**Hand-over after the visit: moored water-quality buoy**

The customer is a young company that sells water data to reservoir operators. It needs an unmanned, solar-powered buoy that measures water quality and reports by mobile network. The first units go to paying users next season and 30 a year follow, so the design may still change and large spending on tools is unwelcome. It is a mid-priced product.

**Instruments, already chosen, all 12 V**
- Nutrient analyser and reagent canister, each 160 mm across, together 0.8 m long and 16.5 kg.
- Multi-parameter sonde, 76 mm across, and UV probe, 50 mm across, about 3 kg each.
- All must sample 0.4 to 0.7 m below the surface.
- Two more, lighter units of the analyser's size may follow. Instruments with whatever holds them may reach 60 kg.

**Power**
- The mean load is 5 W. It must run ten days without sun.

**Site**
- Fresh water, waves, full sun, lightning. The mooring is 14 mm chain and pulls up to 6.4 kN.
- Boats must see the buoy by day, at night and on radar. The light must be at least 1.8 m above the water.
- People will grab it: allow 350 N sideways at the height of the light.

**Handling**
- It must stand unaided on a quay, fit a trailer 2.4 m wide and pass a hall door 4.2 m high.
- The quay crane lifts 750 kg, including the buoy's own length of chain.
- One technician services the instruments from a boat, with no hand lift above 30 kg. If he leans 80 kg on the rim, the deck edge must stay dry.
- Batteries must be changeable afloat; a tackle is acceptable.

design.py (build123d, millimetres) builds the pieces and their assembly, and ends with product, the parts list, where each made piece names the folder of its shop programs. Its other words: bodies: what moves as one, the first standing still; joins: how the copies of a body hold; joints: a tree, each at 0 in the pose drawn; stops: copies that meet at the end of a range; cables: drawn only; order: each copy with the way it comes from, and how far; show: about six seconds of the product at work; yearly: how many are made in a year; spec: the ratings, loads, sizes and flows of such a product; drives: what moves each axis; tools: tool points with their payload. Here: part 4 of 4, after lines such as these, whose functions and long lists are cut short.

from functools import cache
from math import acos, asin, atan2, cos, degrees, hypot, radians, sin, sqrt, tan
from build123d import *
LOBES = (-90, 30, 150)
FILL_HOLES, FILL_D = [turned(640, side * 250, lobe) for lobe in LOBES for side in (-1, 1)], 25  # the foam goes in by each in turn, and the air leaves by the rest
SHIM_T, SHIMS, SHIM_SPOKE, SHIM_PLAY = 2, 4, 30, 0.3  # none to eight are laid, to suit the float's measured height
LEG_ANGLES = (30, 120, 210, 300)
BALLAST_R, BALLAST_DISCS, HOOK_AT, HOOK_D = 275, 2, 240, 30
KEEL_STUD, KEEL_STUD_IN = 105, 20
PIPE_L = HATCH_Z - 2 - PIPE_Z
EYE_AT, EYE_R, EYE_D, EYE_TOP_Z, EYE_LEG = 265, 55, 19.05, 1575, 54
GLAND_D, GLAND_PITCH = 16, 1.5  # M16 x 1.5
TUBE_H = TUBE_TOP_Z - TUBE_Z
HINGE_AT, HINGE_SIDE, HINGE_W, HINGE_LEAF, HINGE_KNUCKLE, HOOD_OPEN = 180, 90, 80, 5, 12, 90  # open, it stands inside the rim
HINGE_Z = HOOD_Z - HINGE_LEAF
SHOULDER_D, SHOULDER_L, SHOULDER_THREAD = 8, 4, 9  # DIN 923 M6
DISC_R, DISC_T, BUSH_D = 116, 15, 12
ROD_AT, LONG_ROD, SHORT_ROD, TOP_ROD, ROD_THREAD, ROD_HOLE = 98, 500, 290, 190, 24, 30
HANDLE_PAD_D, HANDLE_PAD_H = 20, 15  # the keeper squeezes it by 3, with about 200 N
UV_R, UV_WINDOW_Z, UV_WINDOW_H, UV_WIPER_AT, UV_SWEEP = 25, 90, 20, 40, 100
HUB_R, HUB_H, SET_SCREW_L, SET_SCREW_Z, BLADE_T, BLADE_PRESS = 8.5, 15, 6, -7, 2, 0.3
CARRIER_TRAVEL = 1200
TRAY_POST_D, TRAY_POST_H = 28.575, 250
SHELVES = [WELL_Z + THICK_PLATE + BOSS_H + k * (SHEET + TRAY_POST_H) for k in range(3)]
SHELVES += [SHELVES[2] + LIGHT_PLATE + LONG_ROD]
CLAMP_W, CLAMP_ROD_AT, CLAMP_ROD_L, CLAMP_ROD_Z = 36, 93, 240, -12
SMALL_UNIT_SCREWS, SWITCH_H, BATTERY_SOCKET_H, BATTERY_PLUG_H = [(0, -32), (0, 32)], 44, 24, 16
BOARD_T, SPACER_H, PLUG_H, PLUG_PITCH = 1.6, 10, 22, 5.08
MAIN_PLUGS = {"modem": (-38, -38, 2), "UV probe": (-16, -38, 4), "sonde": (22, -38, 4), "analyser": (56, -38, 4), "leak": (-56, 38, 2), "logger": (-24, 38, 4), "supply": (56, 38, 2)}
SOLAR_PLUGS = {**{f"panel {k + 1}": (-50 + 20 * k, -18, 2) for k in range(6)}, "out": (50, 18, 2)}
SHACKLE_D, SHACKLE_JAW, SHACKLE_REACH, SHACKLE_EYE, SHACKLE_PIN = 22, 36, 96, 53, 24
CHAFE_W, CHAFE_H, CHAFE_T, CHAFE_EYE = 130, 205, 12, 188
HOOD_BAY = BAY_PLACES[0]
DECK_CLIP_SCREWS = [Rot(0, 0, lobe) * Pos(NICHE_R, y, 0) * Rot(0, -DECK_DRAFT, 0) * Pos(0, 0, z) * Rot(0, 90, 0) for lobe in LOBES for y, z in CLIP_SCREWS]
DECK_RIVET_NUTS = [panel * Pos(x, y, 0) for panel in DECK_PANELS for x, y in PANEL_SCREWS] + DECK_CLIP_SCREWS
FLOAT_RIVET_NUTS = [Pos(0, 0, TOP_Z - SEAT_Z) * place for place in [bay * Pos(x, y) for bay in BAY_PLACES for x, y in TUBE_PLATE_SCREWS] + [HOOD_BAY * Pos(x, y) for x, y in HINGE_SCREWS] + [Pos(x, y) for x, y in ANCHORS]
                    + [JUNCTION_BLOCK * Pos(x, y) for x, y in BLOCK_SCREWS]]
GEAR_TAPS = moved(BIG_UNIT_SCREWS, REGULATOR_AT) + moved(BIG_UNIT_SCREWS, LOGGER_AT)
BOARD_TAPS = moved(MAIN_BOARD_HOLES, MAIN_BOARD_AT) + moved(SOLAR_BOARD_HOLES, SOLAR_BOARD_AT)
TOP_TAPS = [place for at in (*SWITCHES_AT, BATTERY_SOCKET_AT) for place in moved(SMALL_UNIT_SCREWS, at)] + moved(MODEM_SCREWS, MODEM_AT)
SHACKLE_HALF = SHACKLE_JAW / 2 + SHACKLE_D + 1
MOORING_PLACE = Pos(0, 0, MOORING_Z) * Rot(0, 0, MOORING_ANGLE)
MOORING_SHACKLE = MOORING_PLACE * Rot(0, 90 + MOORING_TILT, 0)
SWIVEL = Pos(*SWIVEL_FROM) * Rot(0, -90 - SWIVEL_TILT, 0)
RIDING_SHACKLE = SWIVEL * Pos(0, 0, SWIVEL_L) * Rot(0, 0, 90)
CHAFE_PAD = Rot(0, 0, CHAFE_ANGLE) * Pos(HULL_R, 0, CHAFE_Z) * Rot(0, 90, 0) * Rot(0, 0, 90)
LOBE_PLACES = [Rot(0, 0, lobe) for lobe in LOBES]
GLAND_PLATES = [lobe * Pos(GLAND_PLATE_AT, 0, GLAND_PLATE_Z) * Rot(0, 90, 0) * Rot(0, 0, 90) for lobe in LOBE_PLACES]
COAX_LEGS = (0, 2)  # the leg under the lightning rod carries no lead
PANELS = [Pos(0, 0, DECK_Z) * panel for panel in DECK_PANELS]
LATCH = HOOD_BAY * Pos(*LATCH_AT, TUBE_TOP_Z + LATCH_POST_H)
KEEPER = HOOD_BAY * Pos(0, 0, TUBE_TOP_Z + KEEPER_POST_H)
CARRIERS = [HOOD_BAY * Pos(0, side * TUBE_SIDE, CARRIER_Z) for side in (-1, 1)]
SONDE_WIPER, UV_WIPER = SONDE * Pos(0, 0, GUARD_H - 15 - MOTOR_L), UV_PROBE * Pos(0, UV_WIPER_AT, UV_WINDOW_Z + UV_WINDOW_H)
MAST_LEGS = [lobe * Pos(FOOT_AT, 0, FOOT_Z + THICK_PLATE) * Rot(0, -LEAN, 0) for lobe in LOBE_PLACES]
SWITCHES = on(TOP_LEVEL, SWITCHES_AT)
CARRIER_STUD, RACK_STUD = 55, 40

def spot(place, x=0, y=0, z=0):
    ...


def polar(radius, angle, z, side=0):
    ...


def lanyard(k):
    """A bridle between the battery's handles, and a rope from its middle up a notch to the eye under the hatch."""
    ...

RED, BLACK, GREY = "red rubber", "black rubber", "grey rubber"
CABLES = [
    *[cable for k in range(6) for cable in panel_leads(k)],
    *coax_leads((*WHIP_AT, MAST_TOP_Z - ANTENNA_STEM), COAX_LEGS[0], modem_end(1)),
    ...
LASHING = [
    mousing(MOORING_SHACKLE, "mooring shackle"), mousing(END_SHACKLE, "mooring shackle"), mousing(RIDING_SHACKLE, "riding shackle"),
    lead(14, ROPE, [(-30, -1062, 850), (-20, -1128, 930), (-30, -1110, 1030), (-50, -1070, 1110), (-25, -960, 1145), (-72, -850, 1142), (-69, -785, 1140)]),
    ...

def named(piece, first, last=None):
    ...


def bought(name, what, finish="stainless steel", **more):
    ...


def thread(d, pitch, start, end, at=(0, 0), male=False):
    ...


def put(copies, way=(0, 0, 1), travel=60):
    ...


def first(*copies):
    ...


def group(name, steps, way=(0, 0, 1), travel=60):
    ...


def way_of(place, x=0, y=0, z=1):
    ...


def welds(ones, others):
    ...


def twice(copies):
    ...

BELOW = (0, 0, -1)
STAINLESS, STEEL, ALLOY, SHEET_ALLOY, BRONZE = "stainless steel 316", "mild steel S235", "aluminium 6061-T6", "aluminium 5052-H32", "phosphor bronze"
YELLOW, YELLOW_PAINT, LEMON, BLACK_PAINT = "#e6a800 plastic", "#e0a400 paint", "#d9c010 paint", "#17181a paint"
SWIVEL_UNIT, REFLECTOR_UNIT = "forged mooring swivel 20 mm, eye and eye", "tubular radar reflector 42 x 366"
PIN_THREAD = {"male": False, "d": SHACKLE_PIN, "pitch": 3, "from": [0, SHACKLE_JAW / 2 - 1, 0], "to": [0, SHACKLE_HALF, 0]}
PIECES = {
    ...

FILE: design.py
    **bought("Leak probe", "water leak probe M8, 5 V", "black plastic", material="PA6", grams=10, threads=[thread(8, 1.25, 0, -10, male=True)]),
    **bought("Power plug", "pluggable terminal block 5.08 mm, 2 ways, 12 A, with header", "green plastic", material="PA6", grams=5),
    **bought("Bus plug", "pluggable terminal block 5.08 mm, 4 ways, 12 A, with header", "green plastic", material="PA6", grams=9),
    **bought("Board spacer", "hexagon spacer M3 x 10, male and female", "brass", material="brass C360", grams=2, threads=[thread(3, 0.5, 0, -6, male=True), thread(3, 0.5, SPACER_H, SPACER_H - 7)]),
    **bought("Buffer", "rubber buffer 25 x 20 with M8 stud", BLACK, material="rubber NR", grams=25, threads=[thread(8, 1.25, 0, -18, male=True)]),
    **bought("Disc sleeve", "spacer sleeve 12 x 8.4 x 15", material=STAINLESS),
    **bought("Neck grommet", "slit rubber grommet for an 18 mm hole", BLACK, material="rubber EPDM", grams=2),
    **bought("Foot grommet", "rubber push-in grommet for a 35 mm hole", BLACK, material="rubber EPDM", grams=8),
    **bought("Tray grommet", "rubber grommet strip for an edge of 3 mm", BLACK, material="rubber EPDM", grams=4), **bought("Rack grommet", "rubber grommet strip for an edge of 6.4 mm", BLACK, material="rubber EPDM", grams=5),
    **bought("Reflector washer", "rubber washer 6.4 x 18 x 3", BLACK, material="rubber EPDM", grams=1), **bought("Cable tie", "cable tie 4.8 mm, weatherproof", "black plastic", material="PA6", grams=1, flexible=True),
    **bought("Vent", "pressure relief vent M16 x 1.5, opens at 30 kPa", YELLOW_PAINT, material=STAINLESS, grams=50, threads=[thread(GLAND_D, GLAND_PITCH, 0, -10, male=True)]),
    **bought("Blanking plug", "blanking plug M16 x 1.5 with seal", "black plastic", material="PA6", grams=4, threads=[thread(GLAND_D, GLAND_PITCH, 0, -8, male=True)]),
    **{k: v for name, finish in (("Shackle", "#2a2e2d paint"), ("Riding shackle", "#a8876f paint")) for k, v in bought(name, "forged D shackle 22 mm", finish, material="steel C45", grams=1250, threads=[PIN_THREAD]).items()},
    **bought("Chafe pad", "rubber fender pad 130 x 205 x 12", "#24403a rubber", material="rubber EPDM", grams=380),
    **bought("Shackle pin", "shackle screw pin 24 mm", "blackened steel", material="steel C45", grams=350, threads=[thread(SHACKLE_PIN, 3, -2 * SHACKLE_HALF + SHACKLE_D + 4, -2 * SHACKLE_HALF, male=True)]),
    **bought("Swivel body", SWIVEL_UNIT, "#4b4540 paint", material="steel C45"), **bought("Swivel stem", SWIVEL_UNIT, "#a8876f paint", material="steel C45"),
    **bought("Tail chain", "open-link mooring chain 14 mm, 8 m, with long end links, painted", "#1e1e1e paint", material="mild steel S235", grams=29000),

    **bought("Gland", "GLAND M16", "black plastic"), **bought("Hatch seal", "ORING 412x6", BLACK, material="rubber EPDM"),
    **bought("Hood foot", "FOOT 12x8", BLACK), **bought("Handle pad", f"FOOT {HANDLE_PAD_D}x{HANDLE_PAD_H}", BLACK),
    **bought("Latch spring", "DIN137 M8"),  # a wave washer, drawn flat
    **bought("Keel washer", "wedge-locking washer pair M16", material=STAINLESS), **bought("Keel nut", "prevailing-torque nut ISO 7040 M16", material=STAINLESS, threads=[thread(16, 2, 0, 19)]),
    **bought("Latch screw", "shoulder screw DIN 923 M6 x 4", material=STAINLESS, threads=[thread(6, 1, 0, -SHOULDER_THREAD, male=True)]),
    **{k: v for name in ("Panel screw", "Clip screw") for k, v in bought(name, "flanged button head screw ISO 7380-2 M5 x 20", material=STAINLESS, threads=[thread(5, 0.8, 0, -20, male=True)]).items()},
    **{k: v for name, length in {"Clip bolt": 12, "Hand cover bolt": 12, "Plate bolt": 25, "Frame bolt": 30, "Cover bolt": 30}.items()
       for k, v in bought(name, f"hexagon flange bolt DIN 6921 M6 x {length}", material=STAINLESS, threads=[thread(6, 1, 0, -length, male=True)]).items()},

    **{k: v for name, what in {
        "Keel stud": f"ROD M16x{KEEL_STUD}", "Anode screw": "ISO4762 M8x16", "Earth bolt": "ISO4017 M8x12", "Keeper screw": "ISO4762 M8x25", "Keeper washer": "ISO7089 M8",
        "Mast bolt": "ISO4017 M12x35", "Mast washer": "ISO7089 M12", "Lid bolt": "ISO4017 M8x20", "Lid washer": "ISO7089 M8", "Hood screw": "ISO4762 M5x12", "Hood washer": "ISO7089 M5",
        "Carrier screw": "ISO4762 M8x35", "Carrier washer": "ISO7089 M8", "Carrier stud": f"ROD M8x{CARRIER_STUD}", "Rack stud": f"ROD M8x{RACK_STUD}", "Set screw": f"ISO4026 M3x{SET_SCREW_L}",
        "Reflector screw": "ISO4762 M6x25", "Lantern screw": "ISO4762 M6x16", "Antenna nut": "ISO4035 M16x1.5", "Clamp rod": f"ROD M6x{CLAMP_ROD_L}", "Clamp nut": "ISO7040 M6", "Probe nut": "ISO4035 M8",
        "Rack screw": "ISO4762 M8x20", "Post screw": "ISO4762 M8x16", "Unit screw": "ISO4762 M4x8", "Board screw": "ISO4762 M3x6"}.items() for k, v in bought(name, what).items()},
}


def carrier_copies(k, disc):
    counts = {"Long rod": 4, "Short rod": 4, "Carrier stud": 4, "Handle": 1, "Handle pad": 1, "Carrier screw": 8, "Carrier washer": 6, "Disc sleeve": 12}
    return named(disc, 1, 3) + [copy for piece, count in counts.items() for copy in named(piece, count * k + 1, count * (k + 1))]


def carrier_steps(k, disc, instruments):
    """The cage is built first; the instruments slide in from its sides."""
    rods = (4 * k + 1, 4 * k + 4)
    sleeves = [put(named("Disc sleeve", 12 * k + 4 * level + 1, 12 * k + 4 * level + 4)) for level in range(3)]
    steps = [first(f"{disc}-1"), sleeves[0], put(named("Long rod", *rods)), put(named("Carrier washer", 6 * k + 1, 6 * k + 4), BELOW), put(named("Carrier screw", 8 * k + 1, 8 * k + 4), BELOW)]
    steps += [put(named("Carrier stud", *rods)), put(f"{disc}-2", travel=100), sleeves[1], put(named("Short rod", *rods))]
    steps += [put(f"{disc}-3"), sleeves[2], put(f"Handle-{k + 1}"), put(named("Carrier washer", 6 * k + 5, 6 * k + 6)), put(named("Carrier screw", 8 * k + 5, 8 * k + 8)), put(f"Handle pad-{k + 1}")]
    return steps + instruments + [{"put": named("Cable tie", k + 1, 2 * k + 1), "in_place": "tied"}]


def tube_pair_steps(k):
    tubes = [first(f"Tube plate-{k + 1}"), put(named("Guard tube", 2 * k + 1, 2 * k + 2), BELOW)]
    fittings = [put(named("Tube key", 1, 2), travel=TUBE_H), put(["Latch post-1", "Keeper post-1"])] * (k == 0)
    return group(f"tube pair {k + 1}", tubes + fittings + [put(named("Tube floor", 2 * k + 1, 2 * k + 2), BELOW)], travel=TUBE_H + 20)


def tray_steps(k, *fitted):
    """A tray is built up with its battery on the bench, and lowered into the well."""
    steps = [first(f"Battery shelf-{k}"), put(named("Tray post", 4 * k - 3, 4 * k)), put(named("Rack screw", 4 * k - 3, 4 * k), BELOW), *fitted,
             put(f"Battery-{k}", travel=TRAY_POST_H + 20), put(f"Battery clamp-{k}"), put(named("Clamp rod", 2 * k - 1, 2 * k), travel=TRAY_POST_H + 20),
             put(named("Clamp nut", 4 * k - 3, 4 * k - 2), BELOW, 15), put(named("Clamp nut", 4 * k - 1, 4 * k)),
             put([f"Battery fuse-{k}", f"Battery lug-{k}"]), put(named("Post screw", 2 * k - 1, 2 * k)), put(f"Post cap-{k}")]
    return group(f"tray {k}", steps, travel=round(EYE_TOP_Z - SHELVES[k - 1]) + 30)


def wiper_steps(name, k, place, travel):
    return [put([f"{name} wiper arm-1", f"{name} blade-1"], BELOW, travel), put(f"Set screw-{k}", way_of(place, -1, 0, 0), 10)]


PROBE_STEPS = [*group("sonde", [first("Sonde-1"), put(["Sonde wiper motor-1", "Sonde wiper shaft-1"], BELOW, 140), *wiper_steps("Sonde", 1, SONDE_WIPER, 60), put("Sonde guard-1", BELOW, 160)], way_of(HOOD_BAY, -1, 0, 0), 130),
               *group("UV probe", [first("UV probe-1"), put(["UV wiper motor-1", "UV wiper shaft-1"], travel=LONG_ROD), *wiper_steps("UV", 2, UV_WIPER, 120)], way_of(HOOD_BAY, 1, 0, 0), 130),
               {"put": ["Probe strap-1"], "in_place": "opened"}]
ANALYSER_STEPS = [*[put(copy, way_of(HOOD_BAY, 1, 0, 0), 210) for copy in ("Nutrient analyser-1", "Reagent canister-1")], {"put": named("Analyser strap", 1, 2), "in_place": "opened"}]
POWER_PLUGS = sum(ways == 2 for _, _, ways in MAIN_PLUGS.values())
MAIN_BOARD_PLUGS = named("Power plug", 1, POWER_PLUGS) + named("Bus plug", 1, len(MAIN_PLUGS) - POWER_PLUGS)
SOLAR_BOARD_PLUGS = named("Power plug", POWER_PLUGS + 1, POWER_PLUGS + len(SOLAR_PLUGS))
FILL_PLUGS = named("Fill plug", 1, len(FILL_HOLES))
FLOAT_NUTS, DECK_NUTS = named("Float rivet nut", 1, len(FLOAT_RIVET_NUTS)), named("Deck rivet nut", 1, len(DECK_RIVET_NUTS))

ORDER = [
    *group("well", [first("Well tube-1"), put("Frame-1", travel=200), put(named("Gusset", 1, 3), travel=200), put(named("Arm rib", 1, 3), BELOW), put(named("Mast post", 1, 6)),
                    *group("well head", [first("Well neck-1"), *[put(f"Gland plate-{k}", way_of(place)) for k, place in enumerate(GLAND_PLATES, 1)], put(named("Lanyard eye", 1, 2)),
                                         put(named("Gusset", 4, 6), travel=200), put("Collar-1"), put(named("Lifting eye", 1, 3)), put("Hatch flange-1", travel=100)]),
                    put("Air pipe-1", travel=round(PIPE_L) + 20), *group("well floor", [first("Well floor-1"), put(named("Floor boss", 1, 4))], BELOW, 80)]),
    # The hull is built upside down, the well in a cradle: float, ballast and keel go on in plain view, the last two over the studs
    *group("float", [first("Float-1"), {"put": ["Foam core-1"], "in_place": "poured"}, put(FILL_PLUGS), put(FLOAT_NUTS, travel=30)], BELOW, 920), put(named("Frame bolt", 1, 6)),
    put("Wedge strip-1", BELOW, 320), *[put(copy, BELOW, 200) for copy in named("Seat shim", 1, SHIMS)], put(named("Keel stud", 1, 4), BELOW, 40),
    *[put(copy, BELOW, 100) for copy in named("Ballast", 1, BALLAST_DISCS)[::-1]],
    *group("keel", [first("Keel shell-1"), put("Keel floor-1", BELOW), put("Mooring eye-1", BELOW), put("Keel seat-1"),
                    *[put(f"{piece}-{k}", polar(1, angle, 0)) for piece in ("Leg web", "Leg") for k, angle in enumerate(LEG_ANGLES, 1)], put(named("Sole", 1, 4), BELOW), put("Seat ring-1")], BELOW, 260),
    put(named("Keel washer", 1, 4), BELOW, 40), put(named("Keel nut", 1, 4), BELOW, 40), put(named("Anode", 1, 2), BELOW), put(named("Anode screw", 1, 2), BELOW),
    put([*named("Panel connector", 1, 2), "Coax arrester-1", *named("Gland", 1, 3)], way_of(GLAND_PLATES[0]), 40),
    put([*named("Panel connector", 3, 4), *named("Blanking plug", 1, 4)], way_of(GLAND_PLATES[1]), 40),
    put([*named("Panel connector", 5, 6), "Coax arrester-2", *named("Blanking plug", 5, 7)], way_of(GLAND_PLATES[2]), 40),
    *[step for k in range(3) for step in tube_pair_steps(k)],
    put(named("Plate bolt", 1, 6)), put(named("Blank cover", 1, 2)), put(named("Cover bolt", 1, 12)), put(named("Rim guard", 1, 2)), put("Junction block-1"), put(named("Plate bolt", 11, 12)),
    *group("deck", [first("Deck-1"), *[put(DECK_NUTS[4 * k:4 * k + 4], way_of(place), 20) for k, place in enumerate(PANELS)],
                    *[put(DECK_NUTS[24 + 2 * k:26 + 2 * k], way_of(DECK_CLIP_SCREWS[2 * k]), 20) for k in range(3)]], travel=480),
    *[step for k in range(3) for step in (put(f"Deck clip-{k + 1}", travel=250), put(named("Clip bolt", 2 * k + 1, 2 * k + 2)), put(named("Clip screw", 2 * k + 1, 2 * k + 2), way_of(DECK_CLIP_SCREWS[2 * k]), 30))],
    *[step for k, place in enumerate(PANELS, 1) for step in (put([f"Solar panel-{k}", f"Solar cells-{k}"], way_of(place)), put(named("Panel screw", 4 * k - 3, 4 * k), way_of(place)))],
    *group("mast", [first("Platform-1"), put(named("Mast leg", 1, 3), BELOW), put(named("Mast foot", 1, 3), BELOW), put(named("Mast neck", 1, 3)), put("Top plate-1"), put("Ring-1"), put("Rod socket-1"),
                    *[put(named("Reflector bracket", 2 * k + 1, 2 * k + 2), way_of(leg, 1, 0, 0)) for k, leg in enumerate(MAST_LEGS)],
                    *[step for k, leg in enumerate(MAST_LEGS, 1) for step in (put([f"Reflector case-{k}", f"Reflector core-{k}"], way_of(leg, 1, 0, 0)), put(named("Reflector washer", 2 * k - 1, 2 * k), way_of(leg, 1, 0, 0)),
                                                                              put(f"Reflector screw-{2 * k - 1}", way_of(leg, 0, 0, -1), 30), put(f"Reflector screw-{2 * k}", way_of(leg), 30))],
                    *[put(f"Neck grommet-{k}", way_of(lobe, -1, 0, 0), 20) for k, lobe in enumerate(LOBE_PLACES, 1)], put(named("Foot grommet", 1, 3), BELOW),
                    put(named("Foot coupler", 1, 2), BELOW), put(named("Isolating bush", 1, 6), BELOW, 20), put(named("Isolating bush", 7, 12), travel=20),
                    put(["Lantern-1", "Lantern lens-1"]), put(named("Lantern screw", 1, 3), BELOW, 25), put(["GNSS antenna-1", "Cellular antenna-1"]), put(named("Antenna nut", 1, 2), BELOW, 30),
                    put(["Lightning rod-1", "Lightning tip-1"])], travel=450),
    put(named("Mast washer", 1, 6), travel=20), put(named("Mast bolt", 1, 6), travel=40), put("Earth strap-1", travel=30), put(named("Earth bolt", 1, 2), travel=20),
    *[{"put": [f"Hand cover-{k}"], "path": [[0, 0, 5], list(polar(70, lobe, 0)), [0, 0, 120]]} for k, lobe in enumerate(LOBES, 1)], put(named("Hand cover bolt", 1, 6)),
    *tray_steps(1, put("Leak probe-1"), put("Probe nut-1", BELOW)), *tray_steps(2, put(named("Tray grommet", 1, 2), travel=20)),
    *group("rack", [first("Gear shelf-1"), put(named("Rack grommet", 1, 2), travel=20), put(["Charge regulator-1", "Logger-1"]), put(named("Unit screw", 1, len(GEAR_TAPS))),
                    put(named("Long rod", 9, 12)), put(named("Rack screw", 9, 12), BELOW), put(named("Rack stud", 1, 4)), put("Top shelf-1"), put(named("Rack grommet", 3, 4), travel=20),
                    put(["Switch-1", "Switch knob-1"]), put(["Switch-2", "Switch knob-2"]), put(["Battery socket-1", "Modem-1"]),
                    put(named("Unit screw", len(GEAR_TAPS) + 1, len(GEAR_TAPS + TOP_TAPS))), put(named("Board spacer", 1, len(BOARD_TAPS))),
                    *group("distribution", [first("Distribution board-1"), put(MAIN_BOARD_PLUGS)]), *group("combiner", [first("Combiner board-1"), put(SOLAR_BOARD_PLUGS)]),
                    put(named("Board screw", 1, len(BOARD_TAPS))), put(named("Top rod", 1, 4)), put(named("Buffer", 1, 4))], travel=round(EYE_TOP_Z - SHELVES[2]) + 30),
    put("Hatch seal-1", travel=100), put("Lid-1", travel=100), put(["Vent-1", *named("Breather", 1, 2)], travel=120), put(named("Lid washer", 1, 12)), put(named("Lid bolt", 1, 12)),
    *group("analyser carrier", carrier_steps(0, "Analyser disc", ANALYSER_STEPS), travel=TUBE_H + 20),
    *group("probe carrier", carrier_steps(1, "Probe disc", PROBE_STEPS), travel=TUBE_H + 20),
    put("Keeper-1"), put("Keeper washer-1"), put("Keeper screw-1"),
    *group("hood", [first("Hood-1"), *[put([f"Hinge base-{k}", f"Hinge leaf-{k}"], BELOW) for k in (1, 2)], put(named("Hood washer", 1, 4)), put(named("Hood screw", 1, 4)), put(named("Hood foot", 1, 2), BELOW)]),
    put(named("Plate bolt", 7, 10)), put("Latch-1"), put("Latch spring-1"), put("Latch screw-1"),
    put("Chafe pad-1", way_of(CHAFE_PAD)),
    *group("mooring tail", [first("Shackle-1", "Shackle-2"), {"put": ["Tail chain-1"], "in_place": "threaded"}, put(["Swivel body-1", "Swivel stem-1"], travel=100), put("Shackle pin-2", (0, -1, 0), 90),
                            put("Riding shackle-1", way_of(RIDING_SHACKLE), 70), put("Shackle pin-3", way_of(RIDING_SHACKLE, 0, -1, 0), 90)], way_of(MOORING_PLACE, 1, 0, 0), 110),
    put("Shackle pin-1", way_of(MOORING_SHACKLE, 0, -1, 0), 90),
]

JOINS = [
    *welds(FILL_PLUGS, ["Float-1"]), *[[foot, "Hood-1", "glue"] for foot in named("Hood foot", 1, 2)],
    *[[f"Handle pad-{k}", f"Handle-{k}", "glue"] for k in (1, 2)], *[[guard, "Tube plate-1", "glue"] for guard in named("Rim guard", 1, 2)],
    *[[f"Solar cells-{k}", f"Solar panel-{k}", "glue"] for k in range(1, 7)],  # the cells come laminated into the panel
    *[[nut, "Float-1", "stake"] for nut in FLOAT_NUTS], *[[nut, "Deck-1", "stake"] for nut in DECK_NUTS],  # a pulling tool upsets them behind the wall
    ["Seat ring-1", "Keel seat-1", "glue"], ["Wedge strip-1", "Well tube-1", "glue"],
    # Keel: MIG welds
    *welds(["Keel floor-1", "Keel seat-1", *named("Leg web", 1, 4)], ["Keel shell-1"]), *welds(named("Leg web", 1, 4) + named("Leg", 1, 4), ["Keel seat-1"]), *welds(named("Leg", 1, 4), named("Leg web", 1, 4)), *welds(named("Sole", 1, 4), named("Leg", 1, 4)), ["Mooring eye-1", "Keel floor-1", "weld"],
    # Well, tube pairs and mast: TIG welds
    *welds(["Well floor-1", "Well neck-1", "Frame-1", "Air pipe-1", *named("Gusset", 1, 3), *named("Arm rib", 1, 3)], ["Well tube-1"]), *welds(named("Floor boss", 1, 4), ["Well floor-1"]),
    *welds(["Collar-1", "Hatch flange-1", "Air pipe-1", *named("Gusset", 4, 6), *named("Gland plate", 1, 3), *named("Lanyard eye", 1, 2)], ["Well neck-1"]),
    *welds(named("Gusset", 1, 3) + named("Arm rib", 1, 3) + named("Mast post", 1, 6), ["Frame-1"]), *welds(named("Gusset", 4, 6) + named("Lifting eye", 1, 3), ["Collar-1"]),
    *welds(named("Guard tube", 1, 6), twice(named("Tube plate", 1, 3))), *welds(named("Tube floor", 1, 6), named("Guard tube", 1, 6)), *welds(["Latch post-1", "Keeper post-1"], ["Tube plate-1"]),
    *welds(named("Tube key", 1, 2), named("Guard tube", 1, 2)),
    *welds(named("Mast foot", 1, 3), named("Mast leg", 1, 3)), *welds(named("Mast leg", 1, 3) + named("Mast neck", 1, 3), ["Platform-1"]), *welds([*named("Mast neck", 1, 3), "Ring-1", "Rod socket-1"], ["Top plate-1"]),
    *welds(named("Reflector bracket", 1, 6), twice(named("Mast leg", 1, 3))),
    *[[plug, "Distribution board-1", "solder"] for plug in MAIN_BOARD_PLUGS], *[[plug, "Combiner board-1", "solder"] for plug in SOLAR_BOARD_PLUGS],
    *[[grommet, shelf, "snap"] for grommet, shelf in zip(named("Tray grommet", 1, 2) + named("Rack grommet", 1, 4), twice(["Battery shelf-2", "Gear shelf-1", "Top shelf-1"]))],
    ["Tail chain-1", "Shackle-1", "linked"], ["Tail chain-1", "Shackle-2", "linked"],
    ["UV wiper motor-1", "UV probe-1", "clamp"], *[[tie, rod, "tie"] for tie, rod in zip(named("Cable tie", 1, 3), ("Short rod-2", "Short rod-6", "Short rod-8"))],
    *[[bush, neck, "snap"] for bush, neck in zip(named("Neck grommet", 1, 3), named("Mast neck", 1, 3))],
    *[[bush, foot, "press"] for bush, foot in zip(named("Foot grommet", 1, 3), named("Mast foot", 1, 3))],
    *[[f"Foot coupler-{k}", f"Foot grommet-{leg + 1}", "press"] for k, leg in enumerate(COAX_LEGS, 1)], ["Post cap-1", "Post screw-1", "press"], ["Post cap-2", "Post screw-3", "press"],
    ["Analyser strap-1", "Nutrient analyser-1", "clamp"], ["Analyser strap-2", "Reagent canister-1", "clamp"], ["Probe strap-1", "Sonde-1", "clamp"], ["Probe strap-1", "UV probe-1", "clamp"],
]


def joint(name, kind, on_body, place, axis=(0, 0, 1), **more):
    return {"name": name, "type": kind, "on": on_body, "moves": name, "at": spot(place), "axis": way_of(place, *axis), **more}


product = {
    "name": "Solar water-quality buoy",
    "yearly": 30,
    "pieces": PIECES,
    "bodies": {
        "hull": ["Float-1"],
        "latch": ["Latch-1"],
        "keeper": ["Keeper-1"],
        "hood": ["Hood-1", *named("Hinge leaf", 1, 2), *named("Hood washer", 1, 4), *named("Hood screw", 1, 4), *named("Hood foot", 1, 2)],
        "analyser carrier": carrier_copies(0, "Analyser disc") + ["Nutrient analyser-1", "Reagent canister-1", *named("Analyser strap", 1, 2), "Cable tie-1"],
        "probe carrier": carrier_copies(1, "Probe disc") + ["Sonde-1", "Sonde guard-1", "Sonde wiper motor-1", "UV probe-1", "UV wiper motor-1", "Probe strap-1", *named("Cable tie", 2, 3)],
        "sonde wiper": ["Sonde wiper shaft-1", "Sonde wiper arm-1", "Sonde blade-1", "Set screw-1"],
        "UV wiper": ["UV wiper shaft-1", "UV wiper arm-1", "UV blade-1", "Set screw-2"],
        "isolator": ["Switch knob-1"],
        "solar switch": ["Switch knob-2"],
        "chafe pad": ["Chafe pad-1"],
        "mooring shackle": ["Tail chain-1", *named("Shackle", 1, 2), *named("Shackle pin", 1, 2)],  # each link of the chain, and the far shackle, swing too
        "swivel eye": ["Swivel body-1"],
        "swivel": ["Swivel stem-1"],
        "riding shackle": ["Riding shackle-1", "Shackle pin-3"],
    },
    "joins": JOINS,
    "joints": [
        joint("latch", "hinge", "hull", LATCH, holds_by=["Latch spring-1", "Latch-1"]),
        joint("hood", "hinge", "hull", HOOD_BAY * Pos(HINGE_AT, 0, HINGE_Z), (0, 1, 0), range=[0, HOOD_OPEN], after={"latch": 90}, holds_by=["Hinge base-1", "Hinge leaf-1"]),
        joint("keeper", "hinge", "hull", KEEPER, after={"latch": 90, "hood": HOOD_OPEN}, holds_by=["Keeper washer-1", "Keeper-1"]),
        *[joint(name, "slide", "hull", place, range=[0, CARRIER_TRAVEL], comes_out=True, holds_by="hand", after={"latch": 90, "hood": HOOD_OPEN, "keeper": 90}) for name, place in zip(("analyser carrier", "probe carrier"), CARRIERS)],
        joint("sonde wiper", "hinge", "probe carrier", SONDE_WIPER),
        joint("UV wiper", "hinge", "probe carrier", UV_WIPER, range=[-UV_SWEEP, 0]),
        *[joint(name, "hinge", "hull", place * Pos(0, 0, SWITCH_H), range=[0, 90], holds_by=[f"Switch-{k}", f"Switch knob-{k}"]) for k, (name, place) in enumerate(zip(("isolator", "solar switch"), SWITCHES), 1)],
        joint("chafe pad", "hinge", "hull", CHAFE_PAD * Pos(0, CHAFE_EYE, CHAFE_T / 2), slack=True),
        joint("mooring shackle", "hinge", "hull", MOORING_SHACKLE, (0, 1, 0), slack=True),
        joint("swivel eye", "hinge", "mooring shackle", SWIVEL, (0, 1, 0), slack=True),
        joint("swivel", "hinge", "swivel eye", SWIVEL * Pos(0, 0, 105), holds_by="load"),
        joint("riding shackle", "hinge", "swivel", RIDING_SHACKLE, (0, 1, 0), slack=True),
    ],
    "stops": [{"joint": "hood", "at": 0, "between": ["Hood foot-1", "Tube plate-1"]}, {"joint": "hood", "at": HOOD_OPEN, "between": ["Hinge leaf-1", "Hinge base-1"]},
              {"joint": "analyser carrier", "at": 0, "between": ["Carrier screw-1", "Tube floor-1"]}, {"joint": "probe carrier", "at": 0, "between": ["Carrier screw-9", "Tube floor-2"]}],
    "drives": [{"joint": "sonde wiper", "by": ["Sonde wiper motor-1", "Sonde wiper shaft-1"], "rated": 0.1, "peak": 0.3, "speed": 90},
               {"joint": "UV wiper", "by": ["UV wiper motor-1", "UV wiper shaft-1"], "rated": 0.1, "peak": 0.3, "speed": 90}],
    "tools": [{"on": "Analyser disc-1", "at": spot(CARRIERS[0], z=DISC_T), "payload_kg": 30}, {"on": "Probe disc-1", "at": spot(CARRIERS[1], z=DISC_T), "payload_kg": 30}],
    "cables": CABLES + LASHING + lanyard(0) + lanyard(1),
    "order": ORDER,
    "show": [
        {"light": True, "seconds": 0.5},
        {"move": {"swivel": 360, "latch": 90}, "seconds": 1},
        {"move": {"hood": HOOD_OPEN, "riding shackle": -45}, "seconds": 1},
        {"move": {"keeper": 90}, "seconds": 0.4},
        {"move": {"probe carrier": 950, "analyser carrier": 700}, "seconds": 1.5},
        {"move": {"sonde wiper": 90, "UV wiper": -UV_SWEEP}, "seconds": 1},
        {"move": {"probe carrier": 0, "analyser carrier": 0, "sonde wiper": 180, "UV wiper": 0}, "seconds": 1.5},
        {"move": {"keeper": 0}, "seconds": 0.3},
        {"move": {"hood": 0, "riding shackle": 0}, "seconds": 0.8},
        {"move": {"latch": 0}, "seconds": 0.3},
    ],
    "spec": {"grams": 642000, "size": [None, None, 3820], "volts": 12, "watts": 5, "run_hours": 240,
             "loads": [{"on": "Mooring eye-1", "newtons": 6400, "way": [0, 0, -1]}, {"on": "Lifting eye-1", "newtons": 3200, "way": [0, 0, 1]}, {"on": "Ring-1", "newtons": 350, "way": [1, 0, 0]}]},
}
